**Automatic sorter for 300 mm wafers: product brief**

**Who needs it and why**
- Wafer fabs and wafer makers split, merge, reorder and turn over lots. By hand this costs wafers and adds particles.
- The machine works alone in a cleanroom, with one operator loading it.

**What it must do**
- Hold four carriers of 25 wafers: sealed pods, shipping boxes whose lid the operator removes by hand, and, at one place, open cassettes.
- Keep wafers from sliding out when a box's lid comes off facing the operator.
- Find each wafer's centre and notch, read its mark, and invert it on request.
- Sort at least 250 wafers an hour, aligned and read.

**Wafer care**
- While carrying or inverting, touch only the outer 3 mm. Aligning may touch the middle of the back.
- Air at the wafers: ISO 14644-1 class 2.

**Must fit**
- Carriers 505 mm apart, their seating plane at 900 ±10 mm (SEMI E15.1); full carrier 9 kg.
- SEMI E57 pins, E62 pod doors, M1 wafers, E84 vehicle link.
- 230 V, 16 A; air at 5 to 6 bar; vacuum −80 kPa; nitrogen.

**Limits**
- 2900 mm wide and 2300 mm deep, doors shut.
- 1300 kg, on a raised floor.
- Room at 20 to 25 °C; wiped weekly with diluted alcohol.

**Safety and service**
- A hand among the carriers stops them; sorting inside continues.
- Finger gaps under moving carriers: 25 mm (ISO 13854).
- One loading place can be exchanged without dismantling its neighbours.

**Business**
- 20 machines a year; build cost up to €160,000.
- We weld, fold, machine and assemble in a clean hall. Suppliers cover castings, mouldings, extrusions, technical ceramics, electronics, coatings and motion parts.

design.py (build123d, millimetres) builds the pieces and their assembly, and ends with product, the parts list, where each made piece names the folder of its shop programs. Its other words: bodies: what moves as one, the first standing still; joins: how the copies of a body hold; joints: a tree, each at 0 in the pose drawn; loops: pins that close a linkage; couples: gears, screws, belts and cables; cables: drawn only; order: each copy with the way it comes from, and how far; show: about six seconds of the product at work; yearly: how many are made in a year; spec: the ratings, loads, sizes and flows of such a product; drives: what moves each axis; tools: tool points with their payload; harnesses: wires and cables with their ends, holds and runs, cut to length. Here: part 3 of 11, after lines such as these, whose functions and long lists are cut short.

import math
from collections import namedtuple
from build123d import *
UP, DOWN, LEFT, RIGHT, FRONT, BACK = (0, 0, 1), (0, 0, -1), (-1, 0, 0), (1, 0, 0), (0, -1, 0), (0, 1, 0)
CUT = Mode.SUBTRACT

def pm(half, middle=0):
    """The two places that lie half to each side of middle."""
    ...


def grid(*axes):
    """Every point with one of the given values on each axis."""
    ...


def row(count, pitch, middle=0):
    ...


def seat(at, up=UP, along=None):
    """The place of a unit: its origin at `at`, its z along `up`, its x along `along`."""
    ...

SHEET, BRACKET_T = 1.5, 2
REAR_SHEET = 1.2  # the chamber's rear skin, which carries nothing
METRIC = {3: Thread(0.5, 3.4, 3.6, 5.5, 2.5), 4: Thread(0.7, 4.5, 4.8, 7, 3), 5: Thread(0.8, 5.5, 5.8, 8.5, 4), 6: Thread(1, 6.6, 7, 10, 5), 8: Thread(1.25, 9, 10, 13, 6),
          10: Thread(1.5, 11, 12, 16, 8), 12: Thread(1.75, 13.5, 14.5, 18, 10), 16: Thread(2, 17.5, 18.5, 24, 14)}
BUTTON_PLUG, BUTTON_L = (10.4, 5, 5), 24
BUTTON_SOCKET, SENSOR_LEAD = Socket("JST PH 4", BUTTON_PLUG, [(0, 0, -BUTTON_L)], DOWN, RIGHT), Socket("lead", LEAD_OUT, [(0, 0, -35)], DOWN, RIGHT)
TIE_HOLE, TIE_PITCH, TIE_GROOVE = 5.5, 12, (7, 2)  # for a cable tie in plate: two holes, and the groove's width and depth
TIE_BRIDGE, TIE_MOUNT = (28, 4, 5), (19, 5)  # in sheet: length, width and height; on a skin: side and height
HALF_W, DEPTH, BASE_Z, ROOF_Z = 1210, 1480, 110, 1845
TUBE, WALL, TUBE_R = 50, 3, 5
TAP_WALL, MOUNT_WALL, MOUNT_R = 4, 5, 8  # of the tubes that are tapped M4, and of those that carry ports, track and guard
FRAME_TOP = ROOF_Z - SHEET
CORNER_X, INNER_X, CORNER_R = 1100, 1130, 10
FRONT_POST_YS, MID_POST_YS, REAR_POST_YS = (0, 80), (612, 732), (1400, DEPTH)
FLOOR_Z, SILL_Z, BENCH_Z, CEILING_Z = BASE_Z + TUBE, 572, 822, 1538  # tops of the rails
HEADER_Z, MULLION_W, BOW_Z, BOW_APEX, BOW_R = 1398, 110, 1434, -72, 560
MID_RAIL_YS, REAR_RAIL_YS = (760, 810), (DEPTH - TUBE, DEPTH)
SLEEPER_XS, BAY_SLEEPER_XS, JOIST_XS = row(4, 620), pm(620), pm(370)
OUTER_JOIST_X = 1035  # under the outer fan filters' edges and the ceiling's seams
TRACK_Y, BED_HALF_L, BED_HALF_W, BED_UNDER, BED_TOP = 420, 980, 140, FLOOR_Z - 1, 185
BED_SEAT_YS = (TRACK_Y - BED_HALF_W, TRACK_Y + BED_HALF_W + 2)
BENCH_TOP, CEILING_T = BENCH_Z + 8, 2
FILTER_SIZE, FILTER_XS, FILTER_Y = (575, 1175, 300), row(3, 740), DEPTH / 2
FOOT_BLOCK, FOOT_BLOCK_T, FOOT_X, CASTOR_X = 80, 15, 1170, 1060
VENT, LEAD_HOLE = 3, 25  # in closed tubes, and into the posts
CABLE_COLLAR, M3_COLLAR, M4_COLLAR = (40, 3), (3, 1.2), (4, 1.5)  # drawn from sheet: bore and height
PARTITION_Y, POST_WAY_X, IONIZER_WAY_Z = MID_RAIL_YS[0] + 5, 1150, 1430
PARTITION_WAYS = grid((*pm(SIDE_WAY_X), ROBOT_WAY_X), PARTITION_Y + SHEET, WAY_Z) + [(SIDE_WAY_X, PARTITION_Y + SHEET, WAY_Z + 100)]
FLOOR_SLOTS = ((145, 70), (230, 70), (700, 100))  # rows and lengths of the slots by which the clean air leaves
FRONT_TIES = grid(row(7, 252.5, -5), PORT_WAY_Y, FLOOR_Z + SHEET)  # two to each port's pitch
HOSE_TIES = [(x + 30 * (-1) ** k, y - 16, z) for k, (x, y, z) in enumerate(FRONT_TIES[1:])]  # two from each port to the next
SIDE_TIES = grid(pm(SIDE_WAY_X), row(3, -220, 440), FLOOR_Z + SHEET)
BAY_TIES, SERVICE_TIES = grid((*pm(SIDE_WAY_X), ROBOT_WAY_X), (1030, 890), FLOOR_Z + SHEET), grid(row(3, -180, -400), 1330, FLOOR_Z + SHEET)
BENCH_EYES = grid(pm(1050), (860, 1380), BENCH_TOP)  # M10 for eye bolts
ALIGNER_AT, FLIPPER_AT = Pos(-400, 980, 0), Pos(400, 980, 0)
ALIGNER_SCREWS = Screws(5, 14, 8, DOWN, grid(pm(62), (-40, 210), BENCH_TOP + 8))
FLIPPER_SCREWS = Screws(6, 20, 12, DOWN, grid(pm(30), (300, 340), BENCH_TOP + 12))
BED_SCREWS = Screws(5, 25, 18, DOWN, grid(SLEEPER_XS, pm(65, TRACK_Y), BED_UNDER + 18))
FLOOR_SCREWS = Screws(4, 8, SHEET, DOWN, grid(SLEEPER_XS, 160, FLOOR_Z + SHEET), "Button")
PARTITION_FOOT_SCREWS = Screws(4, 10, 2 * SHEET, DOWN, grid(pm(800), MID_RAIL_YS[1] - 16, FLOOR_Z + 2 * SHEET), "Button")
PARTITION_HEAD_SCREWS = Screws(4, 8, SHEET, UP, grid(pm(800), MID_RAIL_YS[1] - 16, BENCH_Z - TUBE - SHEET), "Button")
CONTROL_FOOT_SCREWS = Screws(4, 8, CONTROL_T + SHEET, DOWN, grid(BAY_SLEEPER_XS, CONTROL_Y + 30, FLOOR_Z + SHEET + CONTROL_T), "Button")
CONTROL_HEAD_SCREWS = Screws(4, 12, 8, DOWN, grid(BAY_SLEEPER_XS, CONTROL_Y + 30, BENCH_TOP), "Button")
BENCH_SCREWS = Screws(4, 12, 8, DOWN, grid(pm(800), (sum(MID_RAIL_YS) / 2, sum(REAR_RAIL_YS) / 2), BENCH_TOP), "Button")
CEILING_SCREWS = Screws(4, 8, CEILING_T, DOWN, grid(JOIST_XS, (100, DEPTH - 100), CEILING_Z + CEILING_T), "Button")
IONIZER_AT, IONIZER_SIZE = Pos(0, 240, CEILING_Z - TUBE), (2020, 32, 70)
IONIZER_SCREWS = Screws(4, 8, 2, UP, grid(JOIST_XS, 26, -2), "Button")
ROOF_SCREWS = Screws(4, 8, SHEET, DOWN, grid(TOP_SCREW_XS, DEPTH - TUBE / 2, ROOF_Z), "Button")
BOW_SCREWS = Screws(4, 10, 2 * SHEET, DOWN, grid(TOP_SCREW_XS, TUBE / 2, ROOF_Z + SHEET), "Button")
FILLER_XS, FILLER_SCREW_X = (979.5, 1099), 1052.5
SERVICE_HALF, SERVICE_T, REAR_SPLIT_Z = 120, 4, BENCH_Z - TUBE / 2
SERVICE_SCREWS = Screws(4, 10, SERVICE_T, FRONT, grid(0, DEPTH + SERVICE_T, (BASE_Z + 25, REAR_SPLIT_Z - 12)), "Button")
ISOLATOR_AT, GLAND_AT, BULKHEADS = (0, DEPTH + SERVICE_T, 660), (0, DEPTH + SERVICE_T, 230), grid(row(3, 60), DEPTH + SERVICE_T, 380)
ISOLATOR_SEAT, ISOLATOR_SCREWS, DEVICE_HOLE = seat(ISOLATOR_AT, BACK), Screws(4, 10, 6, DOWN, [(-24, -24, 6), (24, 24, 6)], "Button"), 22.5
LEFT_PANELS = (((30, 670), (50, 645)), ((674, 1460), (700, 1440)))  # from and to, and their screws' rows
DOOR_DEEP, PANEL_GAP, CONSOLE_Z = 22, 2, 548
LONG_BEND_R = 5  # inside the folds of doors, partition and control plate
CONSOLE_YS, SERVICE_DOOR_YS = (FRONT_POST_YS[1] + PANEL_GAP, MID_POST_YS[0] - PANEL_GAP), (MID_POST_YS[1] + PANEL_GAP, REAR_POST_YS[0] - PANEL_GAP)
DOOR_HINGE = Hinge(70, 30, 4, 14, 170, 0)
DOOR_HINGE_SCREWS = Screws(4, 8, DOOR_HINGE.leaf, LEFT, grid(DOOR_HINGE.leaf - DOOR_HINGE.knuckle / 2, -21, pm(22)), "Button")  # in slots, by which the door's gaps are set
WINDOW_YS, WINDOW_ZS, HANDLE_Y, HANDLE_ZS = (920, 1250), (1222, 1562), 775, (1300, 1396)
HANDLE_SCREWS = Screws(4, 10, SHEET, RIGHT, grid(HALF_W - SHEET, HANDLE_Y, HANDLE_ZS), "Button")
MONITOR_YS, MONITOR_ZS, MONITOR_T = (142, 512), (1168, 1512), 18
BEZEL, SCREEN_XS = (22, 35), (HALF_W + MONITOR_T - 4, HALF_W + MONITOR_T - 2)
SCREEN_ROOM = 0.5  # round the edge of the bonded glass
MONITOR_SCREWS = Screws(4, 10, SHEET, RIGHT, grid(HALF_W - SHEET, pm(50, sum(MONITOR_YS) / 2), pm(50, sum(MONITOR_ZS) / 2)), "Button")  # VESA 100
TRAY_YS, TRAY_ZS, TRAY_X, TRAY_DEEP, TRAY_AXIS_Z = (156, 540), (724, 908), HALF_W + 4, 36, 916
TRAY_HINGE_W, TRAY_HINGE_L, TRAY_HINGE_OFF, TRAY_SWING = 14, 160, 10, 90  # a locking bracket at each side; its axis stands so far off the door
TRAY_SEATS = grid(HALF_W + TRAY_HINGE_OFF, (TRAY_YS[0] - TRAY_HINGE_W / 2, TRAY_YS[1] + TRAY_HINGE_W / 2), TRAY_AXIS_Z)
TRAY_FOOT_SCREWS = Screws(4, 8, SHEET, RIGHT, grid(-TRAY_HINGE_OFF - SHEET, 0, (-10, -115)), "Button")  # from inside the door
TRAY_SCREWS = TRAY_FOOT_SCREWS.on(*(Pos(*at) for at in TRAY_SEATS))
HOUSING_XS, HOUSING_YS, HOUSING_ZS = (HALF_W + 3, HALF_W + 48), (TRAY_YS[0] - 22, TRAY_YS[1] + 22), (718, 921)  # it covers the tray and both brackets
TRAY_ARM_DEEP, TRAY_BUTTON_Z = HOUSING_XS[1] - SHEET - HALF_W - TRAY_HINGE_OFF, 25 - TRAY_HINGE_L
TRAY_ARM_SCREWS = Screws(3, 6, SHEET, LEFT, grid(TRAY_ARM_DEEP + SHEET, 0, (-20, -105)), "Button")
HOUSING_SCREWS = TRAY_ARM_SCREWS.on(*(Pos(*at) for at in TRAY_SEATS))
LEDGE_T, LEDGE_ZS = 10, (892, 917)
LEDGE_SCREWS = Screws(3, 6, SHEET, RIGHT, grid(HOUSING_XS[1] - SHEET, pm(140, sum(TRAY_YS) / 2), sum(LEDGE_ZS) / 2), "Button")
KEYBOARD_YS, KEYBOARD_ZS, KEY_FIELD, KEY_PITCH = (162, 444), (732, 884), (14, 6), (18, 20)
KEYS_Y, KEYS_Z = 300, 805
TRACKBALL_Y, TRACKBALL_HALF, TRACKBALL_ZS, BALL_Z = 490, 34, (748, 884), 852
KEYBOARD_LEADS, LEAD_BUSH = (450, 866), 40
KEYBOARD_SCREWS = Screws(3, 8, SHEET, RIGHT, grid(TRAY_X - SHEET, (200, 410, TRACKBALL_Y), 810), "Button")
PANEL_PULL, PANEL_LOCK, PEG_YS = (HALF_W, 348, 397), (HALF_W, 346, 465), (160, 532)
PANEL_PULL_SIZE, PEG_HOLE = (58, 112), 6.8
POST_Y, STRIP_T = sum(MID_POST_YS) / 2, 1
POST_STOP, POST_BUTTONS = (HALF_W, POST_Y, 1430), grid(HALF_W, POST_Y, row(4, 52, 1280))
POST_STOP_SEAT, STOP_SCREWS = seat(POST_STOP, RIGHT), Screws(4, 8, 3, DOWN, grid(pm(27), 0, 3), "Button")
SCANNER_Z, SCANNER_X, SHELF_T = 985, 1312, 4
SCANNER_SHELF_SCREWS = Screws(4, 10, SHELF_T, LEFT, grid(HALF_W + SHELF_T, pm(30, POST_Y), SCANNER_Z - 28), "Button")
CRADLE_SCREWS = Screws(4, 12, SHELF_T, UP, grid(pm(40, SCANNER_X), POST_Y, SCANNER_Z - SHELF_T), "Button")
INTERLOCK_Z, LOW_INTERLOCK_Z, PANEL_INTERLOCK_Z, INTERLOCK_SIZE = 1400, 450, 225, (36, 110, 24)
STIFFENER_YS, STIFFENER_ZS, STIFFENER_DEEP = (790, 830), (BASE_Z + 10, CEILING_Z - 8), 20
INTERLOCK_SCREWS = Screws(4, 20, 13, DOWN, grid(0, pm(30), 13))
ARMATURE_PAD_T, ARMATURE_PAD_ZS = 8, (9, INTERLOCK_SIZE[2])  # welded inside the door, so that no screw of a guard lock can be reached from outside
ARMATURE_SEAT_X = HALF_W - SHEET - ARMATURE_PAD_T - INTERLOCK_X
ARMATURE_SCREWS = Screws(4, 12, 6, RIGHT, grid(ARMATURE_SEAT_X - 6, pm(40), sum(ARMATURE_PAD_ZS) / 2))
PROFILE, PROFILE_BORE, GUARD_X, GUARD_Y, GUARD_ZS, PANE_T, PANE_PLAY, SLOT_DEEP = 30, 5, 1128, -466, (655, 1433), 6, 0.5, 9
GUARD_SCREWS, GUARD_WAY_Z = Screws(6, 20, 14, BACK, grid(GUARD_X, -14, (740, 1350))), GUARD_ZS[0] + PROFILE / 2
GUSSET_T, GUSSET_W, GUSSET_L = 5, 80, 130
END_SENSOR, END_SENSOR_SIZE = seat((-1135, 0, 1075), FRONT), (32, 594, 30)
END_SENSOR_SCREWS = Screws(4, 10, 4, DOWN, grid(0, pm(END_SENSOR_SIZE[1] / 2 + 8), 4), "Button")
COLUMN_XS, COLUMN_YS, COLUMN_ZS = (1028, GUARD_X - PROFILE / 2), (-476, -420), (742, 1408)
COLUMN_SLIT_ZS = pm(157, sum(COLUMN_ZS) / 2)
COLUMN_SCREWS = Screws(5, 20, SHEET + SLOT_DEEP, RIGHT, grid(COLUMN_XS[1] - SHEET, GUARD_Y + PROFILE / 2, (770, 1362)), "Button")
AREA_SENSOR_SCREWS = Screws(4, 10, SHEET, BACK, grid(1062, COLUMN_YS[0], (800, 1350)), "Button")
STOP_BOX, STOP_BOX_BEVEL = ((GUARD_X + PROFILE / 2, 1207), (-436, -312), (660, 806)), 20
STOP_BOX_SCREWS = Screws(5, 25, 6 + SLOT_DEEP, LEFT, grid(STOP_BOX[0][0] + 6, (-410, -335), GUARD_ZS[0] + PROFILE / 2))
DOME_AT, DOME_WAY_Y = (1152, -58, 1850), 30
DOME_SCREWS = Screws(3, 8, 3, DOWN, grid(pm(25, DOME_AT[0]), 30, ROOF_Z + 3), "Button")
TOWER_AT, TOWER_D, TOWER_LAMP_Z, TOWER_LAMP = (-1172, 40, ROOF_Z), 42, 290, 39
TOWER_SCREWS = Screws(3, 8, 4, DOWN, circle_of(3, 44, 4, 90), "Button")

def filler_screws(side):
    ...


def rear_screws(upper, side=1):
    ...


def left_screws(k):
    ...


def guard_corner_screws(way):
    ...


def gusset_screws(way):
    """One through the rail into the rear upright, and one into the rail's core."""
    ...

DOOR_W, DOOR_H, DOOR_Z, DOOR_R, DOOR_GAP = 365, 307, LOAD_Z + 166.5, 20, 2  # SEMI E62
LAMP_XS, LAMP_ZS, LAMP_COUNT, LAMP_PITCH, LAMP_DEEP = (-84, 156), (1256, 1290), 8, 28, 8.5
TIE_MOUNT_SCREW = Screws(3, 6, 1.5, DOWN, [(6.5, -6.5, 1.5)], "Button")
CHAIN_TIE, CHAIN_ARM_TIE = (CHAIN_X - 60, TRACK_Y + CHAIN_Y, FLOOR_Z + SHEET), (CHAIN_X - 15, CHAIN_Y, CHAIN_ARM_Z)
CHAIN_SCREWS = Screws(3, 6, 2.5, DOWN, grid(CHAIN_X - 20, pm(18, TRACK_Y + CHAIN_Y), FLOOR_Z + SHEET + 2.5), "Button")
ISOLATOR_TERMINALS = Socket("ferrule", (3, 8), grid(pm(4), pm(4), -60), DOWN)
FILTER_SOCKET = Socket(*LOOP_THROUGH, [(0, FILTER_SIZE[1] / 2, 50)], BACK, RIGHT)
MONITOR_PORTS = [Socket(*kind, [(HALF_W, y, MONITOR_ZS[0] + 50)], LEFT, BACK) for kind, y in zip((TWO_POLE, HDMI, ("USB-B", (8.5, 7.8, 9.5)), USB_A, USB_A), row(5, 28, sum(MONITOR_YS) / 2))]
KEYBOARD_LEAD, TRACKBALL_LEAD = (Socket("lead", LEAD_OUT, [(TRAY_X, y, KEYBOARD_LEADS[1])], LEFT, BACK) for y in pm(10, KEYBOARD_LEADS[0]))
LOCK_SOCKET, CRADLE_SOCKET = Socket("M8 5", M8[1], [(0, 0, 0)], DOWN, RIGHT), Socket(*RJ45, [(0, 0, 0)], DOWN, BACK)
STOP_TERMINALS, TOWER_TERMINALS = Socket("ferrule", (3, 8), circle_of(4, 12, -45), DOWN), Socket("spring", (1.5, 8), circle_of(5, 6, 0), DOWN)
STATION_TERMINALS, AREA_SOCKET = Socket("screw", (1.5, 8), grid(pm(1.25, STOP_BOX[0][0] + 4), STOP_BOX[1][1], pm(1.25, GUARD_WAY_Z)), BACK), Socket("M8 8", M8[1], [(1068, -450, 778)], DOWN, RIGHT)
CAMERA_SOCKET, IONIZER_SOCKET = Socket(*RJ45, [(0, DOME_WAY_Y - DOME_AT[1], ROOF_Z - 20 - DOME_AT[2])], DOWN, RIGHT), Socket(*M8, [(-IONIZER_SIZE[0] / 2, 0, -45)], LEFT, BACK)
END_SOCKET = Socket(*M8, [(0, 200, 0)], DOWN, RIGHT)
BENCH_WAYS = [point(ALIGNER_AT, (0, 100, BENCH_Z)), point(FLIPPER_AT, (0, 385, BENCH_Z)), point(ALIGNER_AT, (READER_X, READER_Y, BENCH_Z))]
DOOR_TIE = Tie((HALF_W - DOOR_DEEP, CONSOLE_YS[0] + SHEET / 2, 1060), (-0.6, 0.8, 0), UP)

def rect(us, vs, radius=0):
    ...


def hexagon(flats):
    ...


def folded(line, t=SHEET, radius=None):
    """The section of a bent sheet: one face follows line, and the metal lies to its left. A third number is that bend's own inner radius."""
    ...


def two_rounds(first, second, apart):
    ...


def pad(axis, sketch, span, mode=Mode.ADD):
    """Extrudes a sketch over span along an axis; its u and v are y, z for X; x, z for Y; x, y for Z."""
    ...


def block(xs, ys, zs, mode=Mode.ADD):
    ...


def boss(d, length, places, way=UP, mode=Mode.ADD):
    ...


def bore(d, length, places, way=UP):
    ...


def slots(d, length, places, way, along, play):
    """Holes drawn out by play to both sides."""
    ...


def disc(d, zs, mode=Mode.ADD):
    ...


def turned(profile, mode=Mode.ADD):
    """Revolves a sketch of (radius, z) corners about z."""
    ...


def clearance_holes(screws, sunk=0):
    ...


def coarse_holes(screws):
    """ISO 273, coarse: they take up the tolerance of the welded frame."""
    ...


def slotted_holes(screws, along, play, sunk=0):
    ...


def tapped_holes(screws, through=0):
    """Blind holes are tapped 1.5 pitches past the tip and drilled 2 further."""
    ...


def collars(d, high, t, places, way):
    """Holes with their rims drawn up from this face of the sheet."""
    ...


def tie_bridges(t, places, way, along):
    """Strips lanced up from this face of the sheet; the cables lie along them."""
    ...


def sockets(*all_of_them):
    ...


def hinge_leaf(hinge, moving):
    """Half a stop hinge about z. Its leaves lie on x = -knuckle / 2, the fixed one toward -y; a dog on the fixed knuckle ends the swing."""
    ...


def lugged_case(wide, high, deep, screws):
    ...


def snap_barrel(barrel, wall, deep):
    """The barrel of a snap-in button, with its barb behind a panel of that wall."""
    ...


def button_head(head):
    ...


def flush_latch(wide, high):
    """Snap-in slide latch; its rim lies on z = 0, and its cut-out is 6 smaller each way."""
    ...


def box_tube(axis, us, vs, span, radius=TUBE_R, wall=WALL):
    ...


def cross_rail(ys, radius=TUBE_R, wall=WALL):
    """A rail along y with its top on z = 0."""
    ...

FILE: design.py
def make_sill_rail():
    with BuildPart() as rail:
        cross_rail((FRONT_POST_YS[1], MID_POST_YS[0]))
        bore(PEG_HOLE, WALL, grid(TUBE / 2, PEG_YS, -TUBE + 12), LEFT)
        pad("Z", rect((11.5, 17.5), pm(35, PANEL_LOCK[1]), 3), (-TUBE, WALL - TUBE), CUT)  # the lock's tongue
    return rail.part


def make_rear_side_rail():
    with BuildPart() as rail:
        cross_rail((MID_POST_YS[1], REAR_POST_YS[0]))
    return rail.part


def make_sleeper():
    """The four seats are milled in one plane after welding; the track bed lies against their front edges."""
    own, sunk = Pos(-SLEEPER_XS[0], 0, -FLOOR_Z), FLOOR_Z - BED_UNDER
    with BuildPart() as rail:
        cross_rail((TUBE, MID_RAIL_YS[0]), MOUNT_R, MOUNT_WALL)
        block(pm(TUBE / 2), BED_SEAT_YS, (-sunk, 0), CUT)
        tapped_holes(BED_SCREWS.on(own), MOUNT_WALL - sunk)
        tapped_holes(FLOOR_SCREWS.on(own), MOUNT_WALL)
        bore(18, MOUNT_WALL, [(0, TRACK_Y, -TUBE)])  # room for a foot's stud
    return rail.part


def make_bay_sleeper():
    with BuildPart() as rail:
        cross_rail((MID_RAIL_YS[1], REAR_RAIL_YS[0]), wall=TAP_WALL)
        tapped_holes(CONTROL_FOOT_SCREWS.on(Pos(-BAY_SLEEPER_XS[0], 0, -FLOOR_Z)), TAP_WALL)
    return rail.part


def make_joist():
    with BuildPart() as rail:
        cross_rail((TUBE, REAR_RAIL_YS[0]), wall=TAP_WALL)
        for screws in (CEILING_SCREWS, IONIZER_SCREWS.on(IONIZER_AT)):
            tapped_holes(screws.on(Pos(-JOIST_XS[0], 0, -CEILING_Z)), TAP_WALL)
    return rail.part


def foot_plate(xs):
    with BuildPart() as plate:
        pad("Z", rect((xs[0] - FOOT_BLOCK / 2, xs[-1] + FOOT_BLOCK / 2), pm(FOOT_BLOCK / 2), CORNER_R), (BASE_Z - FOOT_BLOCK_T, BASE_Z))
        bore(16, FOOT_BLOCK_T, grid(xs, 0, BASE_Z), DOWN)  # M16
    return plate.part


def make_foot_block():
    return foot_plate([0])


def make_corner_plate():
    """It carries a foot and a castor, and ties the post to the base rail."""
    return foot_plate(pm((FOOT_X - CASTOR_X) / 2))


def make_levelling_foot():
    with BuildPart() as foot:
        turned([(0, 0), (40, 0), (40, 7), (16, 18), (12, 18), (12, 34), (8, 34), (8, 124), (0, 124)])
        pad("Z", hexagon(24), (BASE_Z - FOOT_BLOCK_T - 8, BASE_Z - FOOT_BLOCK_T))  # the lock nut is one with the stud
    return foot.part


def make_cabinet_castor():
    """It hangs 10 clear of the floor, and the feet wind up by 30."""
    return castor(65, 50, 85, 16, FOOT_BLOCK_T - 0.5)


# ---- Floors, ceiling and skins
def make_chamber_floor():
    with BuildPart() as floor:
        for half, front in ((CORNER_X, TUBE), (INNER_X, FRONT_POST_YS[1])):
            block(pm(half - 1), (front + 1, MID_RAIL_YS[1] - 1), (FLOOR_Z, FLOOR_Z + SHEET))
        with BuildSketch(Plane.XY.offset(FLOOR_Z)):
            with Locations((0, TRACK_Y)):
                Rectangle(2 * BED_HALF_L + 4, 2 * BED_HALF_W + 4)
            for y, long in FLOOR_SLOTS:
                with Locations(*grid(row(3, 620), y, 0)), GridLocations(20, 1, 27, 1):
                    SlotOverall(long, 10, rotation=90)
        extrude(amount=SHEET, mode=CUT)
        coarse_holes(FLOOR_SCREWS)
        coarse_holes(PARTITION_FOOT_SCREWS)
        collars(*M3_COLLAR, SHEET, [(x, y, FLOOR_Z) for x, y, _ in CHAIN_SCREWS.heads], DOWN)
        tie_bridges(SHEET, [*FRONT_TIES, *HOSE_TIES, CHAIN_TIE], UP, RIGHT)
        tie_bridges(SHEET, SIDE_TIES, UP, BACK)
    return floor.part


def make_partition():
    front, rear, low, top = PARTITION_Y, MID_RAIL_YS[1] - 2, FLOOR_Z + SHEET, BENCH_Z - TUBE
    with BuildPart() as wall:
        pad("X", folded([(rear, top), (front, top), (front, low), (rear, low)], radius=LONG_BEND_R), pm(INNER_X - 1))
        collars(*CABLE_COLLAR, SHEET, PARTITION_WAYS, BACK)
        coarse_holes(PARTITION_FOOT_SCREWS)
        coarse_holes(PARTITION_HEAD_SCREWS)
    return wall.part


def make_bay_floor():
    with BuildPart() as floor:
        block(pm(INNER_X - 1), (MID_RAIL_YS[1] + SHEET + 0.5, DEPTH - 6), (FLOOR_Z, FLOOR_Z + SHEET))
        coarse_holes(CONTROL_FOOT_SCREWS)
        tie_bridges(SHEET, BAY_TIES, UP, BACK)
        tie_bridges(SHEET, SERVICE_TIES, UP, RIGHT)
    return floor.part


def make_station_bench():
    """Clean air falls through its slots and cools the control bay."""
    with BuildPart() as bench:
        pad("Z", rect(pm(INNER_X - 1), (MID_RAIL_YS[0], DEPTH - 2), 4), (BENCH_Z, BENCH_TOP))
        slots(10, 8, grid([x for middle in row(3, 760) for x in row(8, 40, middle)], (960, 1310), BENCH_Z), UP, BACK, 55)
        bore(10, 8, BENCH_EYES, DOWN)
        coarse_holes(BENCH_SCREWS)
        coarse_holes(CONTROL_HEAD_SCREWS)
        tapped_holes(ALIGNER_SCREWS.on(ALIGNER_AT), 8)
        tapped_holes(FLIPPER_SCREWS.on(FLIPPER_AT), 8)
        bore(LEAD_HOLE, 8, BENCH_WAYS)  # the stations' leads
    return bench.part


def filter_openings(more, zs):
    for x in FILTER_XS:
        pad("Z", rect(pm(FILTER_SIZE[0] / 2 + more, x), pm(FILTER_SIZE[1] / 2 + more, FILTER_Y), 4), zs, CUT)


def make_ceiling():
    zs = (CEILING_Z, CEILING_Z + CEILING_T)
    with BuildPart() as ceiling:
        block(pm(OUTER_JOIST_X - 0.5), (6, DEPTH - 6), zs)
        filter_openings(-20, zs)
        coarse_holes(CEILING_SCREWS)
    return ceiling.part


def make_ceiling_wing():
    """It closes the chamber from the outer joist to the skin, round the posts and clear of the doors' edges and pane"""
    seam, post, edge, skin = OUTER_JOIST_X + 0.5, INNER_X - 1, HALF_W - DOOR_DEEP - 3, HALF_W - 2 * SHEET
    front, before, behind, rear = FRONT_POST_YS[1] + 1, MID_POST_YS[0] - 1, MID_POST_YS[1] + 1, REAR_POST_YS[0] - 1
    first = [(edge, front), (edge, front + 15), (skin, front + 32), (skin, before - 5), (edge, before - 5), (edge, before), (post, before)]
    pane = [(skin, WINDOW_YS[0] - 21), (skin - 5, WINDOW_YS[0] - 21), (skin - 5, WINDOW_YS[1] + 21), (skin, WINDOW_YS[1] + 21)]
    second = [(post, behind), (edge, behind), (edge, behind + 5), (skin, behind + 5), *pane, (skin, rear - 32), (edge, rear - 15), (edge, rear)]
    with BuildPart() as wing:
        pad("Z", [(seam, 6), (CORNER_X - 1, 6), (CORNER_X - 1, front), *first, *second, (post, rear), (post, DEPTH - 6), (seam, DEPTH - 6)], pm(CEILING_T / 2))
    return wing.part


def make_fan_filter_unit():
    wide, long, high = FILTER_SIZE
    with BuildPart() as unit:
        block(pm(wide / 2), pm(long / 2), (0, high))
        block(pm(wide / 2 - 20), pm(long / 2 - 20), (0, 4), CUT)  # the filter's face
        disc(310, (high - 20, high), CUT)
        for d in range(70, 310, 40):  # inlet guard
            turned(rect((d / 2 - 3, d / 2), (high - 20, high)))
        sockets(FILTER_SOCKET)
    return unit.part


def make_ionizer_bar():
    long, wide, high = IONIZER_SIZE
    with BuildPart() as bar:
        pad("X", [(-wide / 2, 0), (-wide / 2, -high, 10), (wide / 2, -high, 10), (wide / 2, 0)], pm(long / 2))
        boss(11, 12, grid(row(25, 80), 0, -high), DOWN)  # emitters
        for x in JOIST_XS:
            block(pm(15, x), (0, 36), (-2, 0))
        clearance_holes(IONIZER_SCREWS)
        sockets(IONIZER_SOCKET)
    return bar.part


def make_roof():
    with BuildPart() as roof:
        pad("Z", rect(pm(HALF_W), (0, DEPTH), CORNER_R), (FRAME_TOP, ROOF_Z))
        filter_openings(4, (FRAME_TOP, ROOF_Z))
        coarse_holes(ROOF_SCREWS)
        coarse_holes(BOW_SCREWS)
        tapped_holes(TOWER_SCREWS.on(Pos(*TOWER_AT)), SHEET)  # three pitches, without collars: the sheet is too wide for the turret
        tapped_holes(DOME_SCREWS, SHEET)
        bore(20, SHEET, [TOWER_AT, (DOME_AT[0], DOME_WAY_Y, ROOF_Z)], DOWN)  # their leads go down the posts
    return roof.part


def bow_line():
    return [(TUBE - 5, ROOF_Z + SHEET), (-4, ROOF_Z + SHEET), (BOW_APEX, (BOW_Z + ROOF_Z) / 2, BOW_R), (-2, BOW_Z)]


def make_bowed_cover():
    with BuildPart() as cover:
        pad("X", folded(bow_line()), pm(CORNER_X - 1))
        coarse_holes(BOW_SCREWS)
    return cover.part


def make_bow_end():
    foot, apex, head = folded(bow_line())[4:7]
    with BuildPart() as end:
        pad("X", [foot, apex, head, (0, ROOF_Z), (0, foot[1])], pm(SHEET / 2))
    return end.part


def make_filler_panel():
    """Drawn about its screws' row."""
    with BuildPart() as panel:
        block([x - FILLER_SCREW_X for x in FILLER_XS], pm(SHEET / 2), (BASE_Z, BOW_Z - 4))
        coarse_holes(filler_screws(0).on(Pos(0, SHEET / 2, 0)))
    return panel.part


def left_panel(k):
    with BuildPart() as panel:
        pad("X", rect(LEFT_PANELS[k][0], (BASE_Z, FRAME_TOP), 2), (-HALF_W - SHEET, -HALF_W))
        coarse_holes(left_screws(k))
    return panel.part


def make_left_front_panel():
    return left_panel(0)


def make_left_rear_panel():
    return left_panel(1)


def make_rear_panel():
    with BuildPart() as panel:
        pad("Y", rect((1, HALF_W - 20), (REAR_SPLIT_Z + 1, FRAME_TOP), 2), (DEPTH, DEPTH + REAR_SHEET))
        coarse_holes(rear_screws(True))
    return panel.part


def make_bay_panel():
    with BuildPart() as panel:
        pad("Y", rect((SERVICE_HALF + 2, HALF_W - 20), (BASE_Z, REAR_SPLIT_Z - 1), 2), (DEPTH, DEPTH + SHEET))
        with BuildSketch(Plane.XZ.offset(-DEPTH)):
            with Locations((625, 250), (625, 690)), GridLocations(20, 1, 24, 1):
                SlotOverall(80, 6, rotation=90)
        extrude(amount=-SHEET, mode=CUT)
        coarse_holes(rear_screws(False))
    return panel.part


def make_service_plate():
    with BuildPart() as plate:
        pad("Y", rect(pm(SERVICE_HALF), (BASE_Z, REAR_SPLIT_Z - 1), 2), (DEPTH, DEPTH + SERVICE_T))
        for d, places in ((DEVICE_HOLE, [ISOLATOR_AT]), (20, [GLAND_AT]), (14, BULKHEADS)):
            bore(d, SERVICE_T, places, FRONT)
        coarse_holes(SERVICE_SCREWS)
        tapped_holes(ISOLATOR_SCREWS.on(ISOLATOR_SEAT), SERVICE_T)
    return plate.part


def make_isolator():
    with BuildPart() as switch:
        pad("Z", rect(pm(33), pm(33), 4), (0, 6))
        disc(54, (6, 18))
        pad("Z", rect(pm(7), pm(27), 3), (18, 36))
        disc(22, (-60, 0))
        clearance_holes(ISOLATOR_SCREWS)
        sockets(ISOLATOR_TERMINALS)
    return switch.part


def fitting(thread, flats, inside, outside, hole):
    with BuildPart() as part:
        pad("Z", hexagon(flats), (0, 6))
        disc(thread, (-inside, outside))
        disc(hole, (-inside, outside), CUT)
    return part.part


def make_mains_gland():
    return fitting(20, 24, 8, 26, 11)


def make_bulkhead_union():
    return fitting(14, 17, 24, 12, 8)


# ---- Operator's end
def door_tray(ys, zs):
    """A door with four folded edges; its face lies flush with the posts."""
    back, corner = HALF_W - DOOR_DEEP, LONG_BEND_R + SHEET + 0.5
    pad("Z", folded([(back, ys[0]), (HALF_W, ys[0]), (HALF_W, ys[1]), (back, ys[1])], radius=LONG_BEND_R), (zs[0] + corner, zs[1] - corner))
    pad("Y", folded([(back, zs[0]), (HALF_W, zs[0]), (HALF_W, zs[1]), (back, zs[1])], radius=LONG_BEND_R), (ys[0] + corner, ys[1] - corner))


def make_console_door():
    with BuildPart() as door:
        door_tray(CONSOLE_YS, (CONSOLE_Z + PANEL_GAP / 2, FRAME_TOP - 1))
        clearance_holes(MONITOR_SCREWS)
        clearance_holes(TRAY_SCREWS)
        slots(36, SHEET, MONITOR_PORTS[2].mouths, LEFT, BACK, 56)  # plugs and leads
        bore(LEAD_BUSH, SHEET, [(HALF_W, *KEYBOARD_LEADS)], LEFT)
        bore(TIE_HOLE, SHEET, [(DOOR_TIE.at[0] + 7, CONSOLE_YS[0], DOOR_TIE.at[2])], BACK)
    return door.part


def make_service_door():
    with BuildPart() as door:
        door_tray(SERVICE_DOOR_YS, (BASE_Z + PANEL_GAP, FRAME_TOP - 1))
        pad("X", rect(WINDOW_YS, WINDOW_ZS, 30), pm(SHEET, HALF_W), CUT)
        clearance_holes(HANDLE_SCREWS)
    return door.part


def make_door_stiffener():
    """A closed tube behind the service door's free edge"""
    with BuildPart() as tube:
        box_tube("Z", (HALF_W - SHEET - STIFFENER_DEEP, HALF_W - SHEET), STIFFENER_YS, STIFFENER_ZS, 2 * SHEET, SHEET)
    return tube.part


def make_door_window():
    with BuildPart() as pane:
        pad("X", rect((WINDOW_YS[0] - 18, WINDOW_YS[1] + 18), (WINDOW_ZS[0] - 18, WINDOW_ZS[1] + 18), 30), (HALF_W - SHEET - 5, HALF_W - SHEET))
    return pane.part


def make_door_handle():
    low, top = HANDLE_ZS
    with BuildPart() as handle:
        pad("Y", folded([(HALF_W, low - 5), (HALF_W + 26, low - 5), (HALF_W + 26, top + 5), (HALF_W, top + 5)], 10, 2), pm(7, HANDLE_Y))
        tapped_holes(HANDLE_SCREWS, 10)
    return handle.part


def make_door_hinge_fixed():
    with BuildPart() as leaf:
        add(hinge_leaf(DOOR_HINGE, False))
        slotted_holes(DOOR_HINGE_SCREWS, BACK, 1.5)
    return leaf.part


def make_door_hinge_moving():
    return hinge_leaf(DOOR_HINGE, True)


def make_interlock_switch():
    """The door shuts against its pole face, which latches and locks it."""
    wide, long, high = INTERLOCK_SIZE
    with BuildPart() as switch:
        pad("Z", rect(pm(wide / 2), pm(long / 2), 3), (0, high))
        clearance_holes(INTERLOCK_SCREWS, high)
        sockets(LOCK_SOCKET)
    return switch.part


def make_interlock_magnet():
    wide, long, high = INTERLOCK_SIZE
    with BuildPart() as magnet:
        pad("Z", rect((wide / 2, ARMATURE_SEAT_X), pm(long / 2), 2), (PANEL_GAP + SHEET + 0.5, high))
        clearance_holes(ARMATURE_SCREWS, ARMATURE_SEAT_X - wide / 2)
    return magnet.part


def make_armature_pad():
    with BuildPart() as bar:
        block((ARMATURE_SEAT_X, ARMATURE_SEAT_X + ARMATURE_PAD_T), pm(INTERLOCK_SIZE[1] / 2), ARMATURE_PAD_ZS)
        tapped_holes(ARMATURE_SCREWS, ARMATURE_PAD_T)
    return bar.part


def make_access_panel():
    with BuildPart() as panel:
        door_tray(CONSOLE_YS, (BASE_Z + PANEL_GAP, CONSOLE_Z - PANEL_GAP / 2))
        block(pm(SHEET, HALF_W), pm(PANEL_PULL_SIZE[1] / 2 - 3, PANEL_PULL[1]), pm(PANEL_PULL_SIZE[0] / 2 - 3, PANEL_PULL[2]), CUT)
        bore(19, SHEET, [PANEL_LOCK], LEFT)
    return panel.part


def make_panel_peg():
    """Its shoulder meets the rail when the panel is flush."""
    shoulder = HALF_W - SHEET - INNER_X - TUBE
    with BuildPart() as peg:
        turned([(0, 0), (5, 0), (5, shoulder), (3, shoulder), (3, 42), (1.5, 46), (0, 46)])
    return peg.part


def make_panel_pull():
    return flush_latch(*PANEL_PULL_SIZE)


def make_lock_barrel():
    with BuildPart() as barrel:
        turned([(0, 0), (13, 0), (13, 2), (10, 4), (0, 4)])
        snap_barrel(19, SHEET, 34)
        disc(12.1, (-34, 4), CUT)
    return barrel.part

def make_lock_tongue():
    with BuildPart() as tongue:
        disc(12, (-38, 4))
        pad("Z", two_rounds(8, 3, SILL_Z - TUBE - PANEL_LOCK[2] + 3), (-41, -38))
        block(pm(4), pm(1), (0, 4), CUT)
    return tongue.part


def make_monitor():
    with BuildPart() as monitor:
        pad("X", rect(MONITOR_YS, MONITOR_ZS, 6), (HALF_W, HALF_W + MONITOR_T))
        pad("X", screen_outline(SCREEN_ROOM), (SCREEN_XS[0], HALF_W + MONITOR_T), CUT)
        tapped_holes(MONITOR_SCREWS, 10)
        sockets(*MONITOR_PORTS)
    return monitor.part


def screen_outline(more=0):
    return rect(*((low + bezel - more, high - bezel + more) for (low, high), bezel in zip((MONITOR_YS, MONITOR_ZS), BEZEL)))


def make_monitor_screen():
    with BuildPart() as screen:
        pad("X", screen_outline(), SCREEN_XS)
    return screen.part


def make_tie_mount():
    side, high = TIE_MOUNT
    with BuildPart() as mount:
        pad("Z", rect(pm(side / 2), pm(side / 2), 2), (0, 1.5))
        pad("Z", rect(pm(4), pm(5), 1), (0, high))
        block(pm(4), pm(2.5), (1.5, high - 1.5), CUT)
        clearance_holes(TIE_MOUNT_SCREW)
    return mount.part


def snap_bush(hole):
    r = hole / 2
    with BuildPart() as bush:
        snap_barrel(hole, SHEET, 6)
        disc(hole + 4, (0, 1.5))
        turned([(0, -6), (r - 1, -6), (r - 2.5, -4.5), (r - 2.5, 0), (r - 1, 1.5), (0, 1.5)], CUT)
    return bush.part


def make_lead_bush():
    return snap_bush(LEAD_BUSH)


def make_tray_hinge_fixed():
    """Foot and blade of a folding bracket. The arm's sprung bolt drops into the blade when the tray is level; it lies inside"""
    foot = 3 - TRAY_HINGE_OFF
    with BuildPart() as bracket:
        block((-TRAY_HINGE_OFF, foot), pm(TRAY_HINGE_W / 2 - 0.5), (-TRAY_HINGE_L, 22))
        pad("Y", [(foot, 10 - TRAY_HINGE_L), (16, -30, 10), (16, 12, 12), (foot, 12)], pm(3))
        boss(8, TRAY_HINGE_W - 1, [(0, 0.5 - TRAY_HINGE_W / 2, 0)], BACK)
        tapped_holes(TRAY_FOOT_SCREWS, 8)
    return bracket.part


def make_tray_hinge_moving():
    heel, web = TRAY_HINGE_OFF - 3, 6
    with BuildPart() as arm:
        pad("Y", [(-heel, -TRAY_HINGE_L), (TRAY_ARM_DEEP, -TRAY_HINGE_L, 8), (TRAY_ARM_DEEP, 0), (heel, heel), (-heel, heel, heel)], pm(TRAY_HINGE_W / 2))
        block((-heel, TRAY_ARM_DEEP - web), pm(3.1), (-TRAY_HINGE_L, heel), CUT)
        bore(8.1, TRAY_HINGE_W, [(0, -TRAY_HINGE_W / 2, 0)], BACK)
        boss(9, 6, [(TRAY_ARM_DEEP, 0, TRAY_BUTTON_Z)], RIGHT)  # the button that draws the bolt
        tapped_holes(TRAY_ARM_SCREWS, web)
    return arm.part


def make_keyboard_tray():
    back, rim, corner = TRAY_X - SHEET, TRAY_X + TRAY_DEEP, 2 * SHEET + 0.5
    with BuildPart() as tray:
        pad("Z", folded([(rim, TRAY_YS[1]), (back, TRAY_YS[1]), (back, TRAY_YS[0]), (rim, TRAY_YS[0])]), (TRAY_ZS[0] + corner, TRAY_ZS[1]))
        pad("Y", folded([(back, TRAY_ZS[1]), (back, TRAY_ZS[0]), (rim, TRAY_ZS[0])]), (TRAY_YS[0] + corner, TRAY_YS[1] - corner))
        clearance_holes(KEYBOARD_SCREWS)
        slots(18, SHEET, [(TRAY_X, *KEYBOARD_LEADS)], LEFT, BACK, 30)
    return tray.part


def make_keyboard_housing():
    """A deep cover, folded back on all four sides, with windows for the keys and the trackball. Its top passes between the brackets."""
    (back, face), (left, right), (low, top), corner = HOUSING_XS, HOUSING_YS, HOUSING_ZS, 2 * SHEET + 0.5
    wide, high = (count * pitch / 2 + 3 for count, pitch in zip(KEY_FIELD, KEY_PITCH))
    with BuildPart() as housing:
        pad("Z", folded([(back, left), (face, left), (face, right), (back, right)]), (low + corner, top - corner))
        pad("Y", folded([(back, low), (face, low), (face, KEYS_Z)]), (left + corner, right - corner))
        pad("Y", folded([(face, KEYS_Z), (face, top), (back + 3, top)]), (TRAY_YS[0] + SHEET, TRAY_YS[1] - SHEET))
        pad("X", rect(pm(wide, KEYS_Y), pm(high, KEYS_Z), 3), pm(SHEET, face), CUT)
        pad("X", trackball_outline(1), pm(SHEET, face), CUT)
        bore(11, SHEET, [(face, y, z + TRAY_BUTTON_Z) for _, y, z in TRAY_SEATS], LEFT)
        coarse_holes(HOUSING_SCREWS)
        clearance_holes(LEDGE_SCREWS)
    return housing.part


def make_keyboard_ledge():
    """It stands along the housing's top edge, and keeps a pen or a lot card on the tray when that is level."""
    with BuildPart() as ledge:
        block((HOUSING_XS[1], HOUSING_XS[1] + LEDGE_T), (TRAY_YS[0], TRAY_YS[1]), LEDGE_ZS)
        tapped_holes(LEDGE_SCREWS)
    return ledge.part


def make_keyboard():
    top = HOUSING_XS[1] - SHEET - 1
    with BuildPart() as keyboard:
        pad("X", rect(KEYBOARD_YS, KEYBOARD_ZS, 5), (TRAY_X, top))
        with Locations(*grid(top + 2.5, row(KEY_FIELD[0], KEY_PITCH[0], KEYS_Y), row(KEY_FIELD[1], KEY_PITCH[1], KEYS_Z))):
            Box(5, KEY_PITCH[0] - 3, KEY_PITCH[1] - 4)
        tapped_holes(KEYBOARD_SCREWS, 8)
        sockets(KEYBOARD_LEAD)
    return keyboard.part


def trackball_outline(more=0):
    return rect(pm(TRACKBALL_HALF + more, TRACKBALL_Y), (TRACKBALL_ZS[0] - more, TRACKBALL_ZS[1] + more), 16 + more)


def make_trackball_case():
    with BuildPart() as case:
        pad("X", trackball_outline(), (TRAY_X, HOUSING_XS[1] + 4))
        fillet(case.edges().group_by(Axis.X)[-1], 3)
        tapped_holes(KEYBOARD_SCREWS, 8)
        sockets(TRACKBALL_LEAD)
    return case.part


def make_trackball():
    with BuildPart() as ball:
        turned([(0, 0), (18, 0), (18, 17, 16.5), (0, 17)])
    return ball.part


def make_stop_shroud():
    with BuildPart() as shroud:
        pad("Z", rect(pm(36), pm(34), 6), (0, 32))
        block(pm(32), pm(30), (3, 32), CUT)
        pad("X", [(-20, 33), (-14, 14, 6), (14, 14, 6), (20, 33)], pm(36), CUT)
        disc(22, (-45, 0))
        clearance_holes(STOP_SCREWS)
        sockets(STOP_TERMINALS)
    return shroud.part


def make_stop_mushroom():
    with BuildPart() as head:
        turned([(0, 0), (14, 0), (14, 18), (20, 20), (20, 33, 7), (0, 33)])
    return head.part


def make_station_mushroom():
    return make_stop_mushroom()


def make_button_strip():
    with BuildPart() as strip:
        pad("X", rect(pm(34, POST_Y), (1166, 1388), 4), (HALF_W, HALF_W + STRIP_T))
        bore(16.5, STRIP_T, POST_BUTTONS, RIGHT)
    return strip.part


def make_white_button():
    with BuildPart() as button:
        button_head(24)
        snap_barrel(16, STRIP_T + TAP_WALL, BUTTON_L)
        sockets(BUTTON_SOCKET)
    return button.part


def make_green_button():
    return make_white_button()


def make_scanner_shelf():
    with BuildPart() as shelf:
        pad("Y", folded([(SCANNER_X + 70, SCANNER_Z), (HALF_W, SCANNER_Z), (HALF_W, SCANNER_Z - 45)], SHELF_T), pm(48, POST_Y))
        clearance_holes(SCANNER_SHELF_SCREWS)
        clearance_holes(CRADLE_SCREWS)
        bore(20, SHELF_T, [(SCANNER_X, POST_Y, SCANNER_Z)], DOWN)  # the cradle's lead
        bore(20, SHELF_T, [(HALF_W, POST_Y, SCANNER_Z - 28)], RIGHT)
    return shelf.part


def make_scanner_cradle():
    with BuildPart() as cradle:
        pad("Y", [(-66, 0), (62, 0), (62, 14, 6), (36, 38, 10), (-44, 38, 8), (-66, 16, 8)], pm(38))
        block((-38.5, 28.5), pm(17.5), (22, 38), CUT)
        bore(4, 10, grid(pm(40), 0, 0))
        sockets(CRADLE_SOCKET)
    return cradle.part


def make_hand_scanner():
    with BuildPart() as scanner:
        pad("Y", [(-38, 40), (-38, 22), (28, 22), (28, 42), (8, 62, 12), (42, 140), (2, 140), (-22, 66, 20)], pm(17))
        pad("Y", [(-8, 142, 8), (70, 132, 6), (84, 170, 8), (-4, 170, 12)], pm(32))
        pad("Y", [(24, 104), (40, 108, 3), (52, 136), (34, 136)], pm(7))  # trigger
    return scanner.part


# ---- Side guard, camera and tower
def profile_outline():
    """Square, with a T slot in each face."""
    half, mouth, floor = PROFILE / 2, PANE_T / 2 + 0.1, PROFILE / 2 - SLOT_DEEP
    flank = [(half, mouth), (half - 2.2, mouth), (half - 2.2, 7.5), (floor + 4, 7.5), (floor, 3.5)]
    side = [(u, -v, 0) for u, v in flank] + [(u, v, 0) for u, v in flank[::-1]] + [(half, half, 2)]
    return [(c * u - s * v, s * u + c * v, r) for c, s in ((1, 0), (0, 1), (-1, 0), (0, -1)) for u, v, r in side]


def slotted_profile(length):
    pad("Z", profile_outline(), (0, length))
    disc(PROFILE_BORE, (0, length), CUT)


def guard_upright(y):
    return Pos(GUARD_X, y, GUARD_ZS[0] + PROFILE)


def upright_profile():
    length = GUARD_ZS[1] - GUARD_ZS[0] - 2 * PROFILE
    slotted_profile(length)
    for zs in ((0, 22), (length - 22, length)):
        disc(6, zs, CUT)  # M6


def make_guard_rear_upright():
    with BuildPart() as upright:
        upright_profile()
        clearance_holes(GUARD_SCREWS.on(guard_upright(-PROFILE / 2).inverse()), PROFILE)
    return upright.part


def make_guard_front_upright():
    with BuildPart() as upright:
        upright_profile()
        tapped_holes(COLUMN_SCREWS.on(guard_upright(GUARD_Y + PROFILE / 2).inverse()), PROFILE - 2 * SLOT_DEEP)
    return upright.part


def guard_rail(way):
    return seat((GUARD_X, 0, GUARD_ZS[0] + PROFILE / 2 if way == UP else GUARD_ZS[1] - PROFILE / 2), FRONT)


def guard_rail_holes(way):
    corner, through, core = (screws.on(guard_rail(way).inverse()) for screws in (guard_corner_screws(way), *gusset_screws(way)))
    clearance_holes(corner, SLOT_DEEP)
    clearance_holes(through)
    tapped_holes(core, PROFILE - 2 * SLOT_DEEP)


def make_guard_gusset():
    """Welded to the post, one over and one under the guard: they take a lean on its front edge"""
    inner, outer = pm(PROFILE / 2, GUARD_X)
    with BuildPart() as gusset:
        pad("Z", [(inner, 0), (inner, -GUSSET_L, 5), (outer, -GUSSET_L, 5), (inner + GUSSET_W, -8, 5), (inner + GUSSET_W, 0)], (0, GUSSET_T))
        bore(METRIC[6].clear, GUSSET_T, [(*screws.heads[0][:2], 0) for screws in gusset_screws(UP)])
    return gusset.part


def make_guard_top_rail():
    with BuildPart() as rail:
        slotted_profile(-GUARD_Y)
        guard_rail_holes(DOWN)
    return rail.part


def make_guard_bottom_rail():
    with BuildPart() as rail:
        slotted_profile(-GUARD_Y)
        guard_rail_holes(UP)
        tapped_holes(STOP_BOX_SCREWS.on(guard_rail(UP).inverse()), PROFILE - 2 * SLOT_DEEP)
    return rail.part


def make_guard_pane():
    edge = PROFILE - SLOT_DEEP
    with BuildPart() as pane:
        block(pm(PANE_T / 2, GUARD_X), (GUARD_Y + edge + PANE_PLAY, -edge - PANE_PLAY), (GUARD_ZS[0] + edge, GUARD_ZS[1] - edge - PANE_PLAY))
    return pane.part


def make_sensor_column():
    (mouth, back), (front, rear) = COLUMN_XS, COLUMN_YS
    with BuildPart() as column:
        pad("Z", folded([(mouth, front), (back, front), (back, rear), (mouth + 35, rear)]), COLUMN_ZS)
        slots(3, SHEET, grid(back - 38, front, COLUMN_SLIT_ZS), BACK, RIGHT, 28)
        clearance_holes(COLUMN_SCREWS)
        clearance_holes(AREA_SENSOR_SCREWS)
    return column.part


def make_area_sensor():
    """Carriers and hood reach through its plane. At rest they are taught contours; while a stage turns, with 11 N at the carrier's corner, that port's stretch of the field is blanked, and all the ports' other axes are dead."""
    with BuildPart() as bar:
        pad("Z", rect((COLUMN_XS[0] + 4, 1076), (COLUMN_YS[0] + SHEET, COLUMN_YS[0] + SHEET + 34), 3), (778, 1372))
        block(pm(1, COLUMN_XS[0] + 4), pm(9, COLUMN_YS[0] + 18.5), (790, 1360), CUT)
        tapped_holes(AREA_SENSOR_SCREWS, 10)
        sockets(AREA_SOCKET)
    return bar.part


def make_end_sensor():
    """It looks forward from the left post, and closes the open end of the loading zone"""
    _, long, high = END_SENSOR_SIZE
    with BuildPart() as bar:
        lugged_case(*END_SENSOR_SIZE, END_SENSOR_SCREWS)
        block(pm(9), pm(long / 2 - 12), pm(1, high), CUT)
        sockets(END_SOCKET)
    return bar.part


def stop_station_outline(less=0):
    (inner, outer), _, (low, top) = STOP_BOX
    inner, outer, low, top = inner + less, outer - less, low + less, top - less
    return [(inner, low, 3), (outer - STOP_BOX_BEVEL / 2, low, 3), (outer, low + STOP_BOX_BEVEL / 2, 3), (outer, top - STOP_BOX_BEVEL, 3), (outer - STOP_BOX_BEVEL, top, 3), (inner, top, 3)]


def make_stop_station():
    xs, ys, _ = STOP_BOX
    with BuildPart() as box:
        pad("Y", stop_station_outline(), ys)
        clearance_holes(STOP_BOX_SCREWS, xs[1] - xs[0])
        sockets(STATION_TERMINALS)
    return box.part


def make_stop_station_lid():
    front = STOP_BOX[1][0]
    with BuildPart() as lid:
        pad("Y", stop_station_outline(2), (front - 3, front))
    return lid.part


def make_dome_camera():
    with BuildPart() as camera:
        turned([(0, -72), (26, -72, 12), (37, -24), (37, -18), (47, -18), (47, -8), (40, 2, 6), (0, 2)])
        pad("Z", rect(pm(36), (0, 100), 6), (ROOF_Z - DOME_AT[2], ROOF_Z + 3 - DOME_AT[2]))  # its bracket
        clearance_holes(DOME_SCREWS.on(Pos(*DOME_AT).inverse()))
        with Locations(*CAMERA_SOCKET.mouths):  # the network socket hangs in the post
            Cylinder(9, 20, align=(Align.CENTER, Align.CENTER, Align.MIN))
        sockets(CAMERA_SOCKET)
    return camera.part


def make_tower_stem():
    with BuildPart() as stem:
        turned([(7, 0), (29, 0), (29, 4), (13, 4), (13, 18), (9, 18), (9, 175), (TOWER_D / 2, 182), (TOWER_D / 2, TOWER_LAMP_Z), (7, TOWER_LAMP_Z)])
        clearance_holes(TOWER_SCREWS)
    return stem.part


def make_blue_lamp():
    with BuildPart() as lamp:
        disc(TOWER_D, (0, TOWER_LAMP))
        chamfer(lamp.edges().group_by(Axis.Z)[-1], 1)
    return lamp.part


def make_green_lamp():
    return make_blue_lamp()


def make_amber_lamp():
    return make_blue_lamp()


def make_red_lamp():
    return make_blue_lamp()


# ---- Load port: plate and door
def door_outline(more=0):
    return rect(pm(DOOR_W / 2 + more), pm(DOOR_H / 2 + more, DOOR_Z), DOOR_R + more)


def lamp_outline(less=0):
    return rect((LAMP_XS[0] + less, LAMP_XS[1] - less), (LAMP_ZS[0] + less, LAMP_ZS[1] - less), 9 - less)
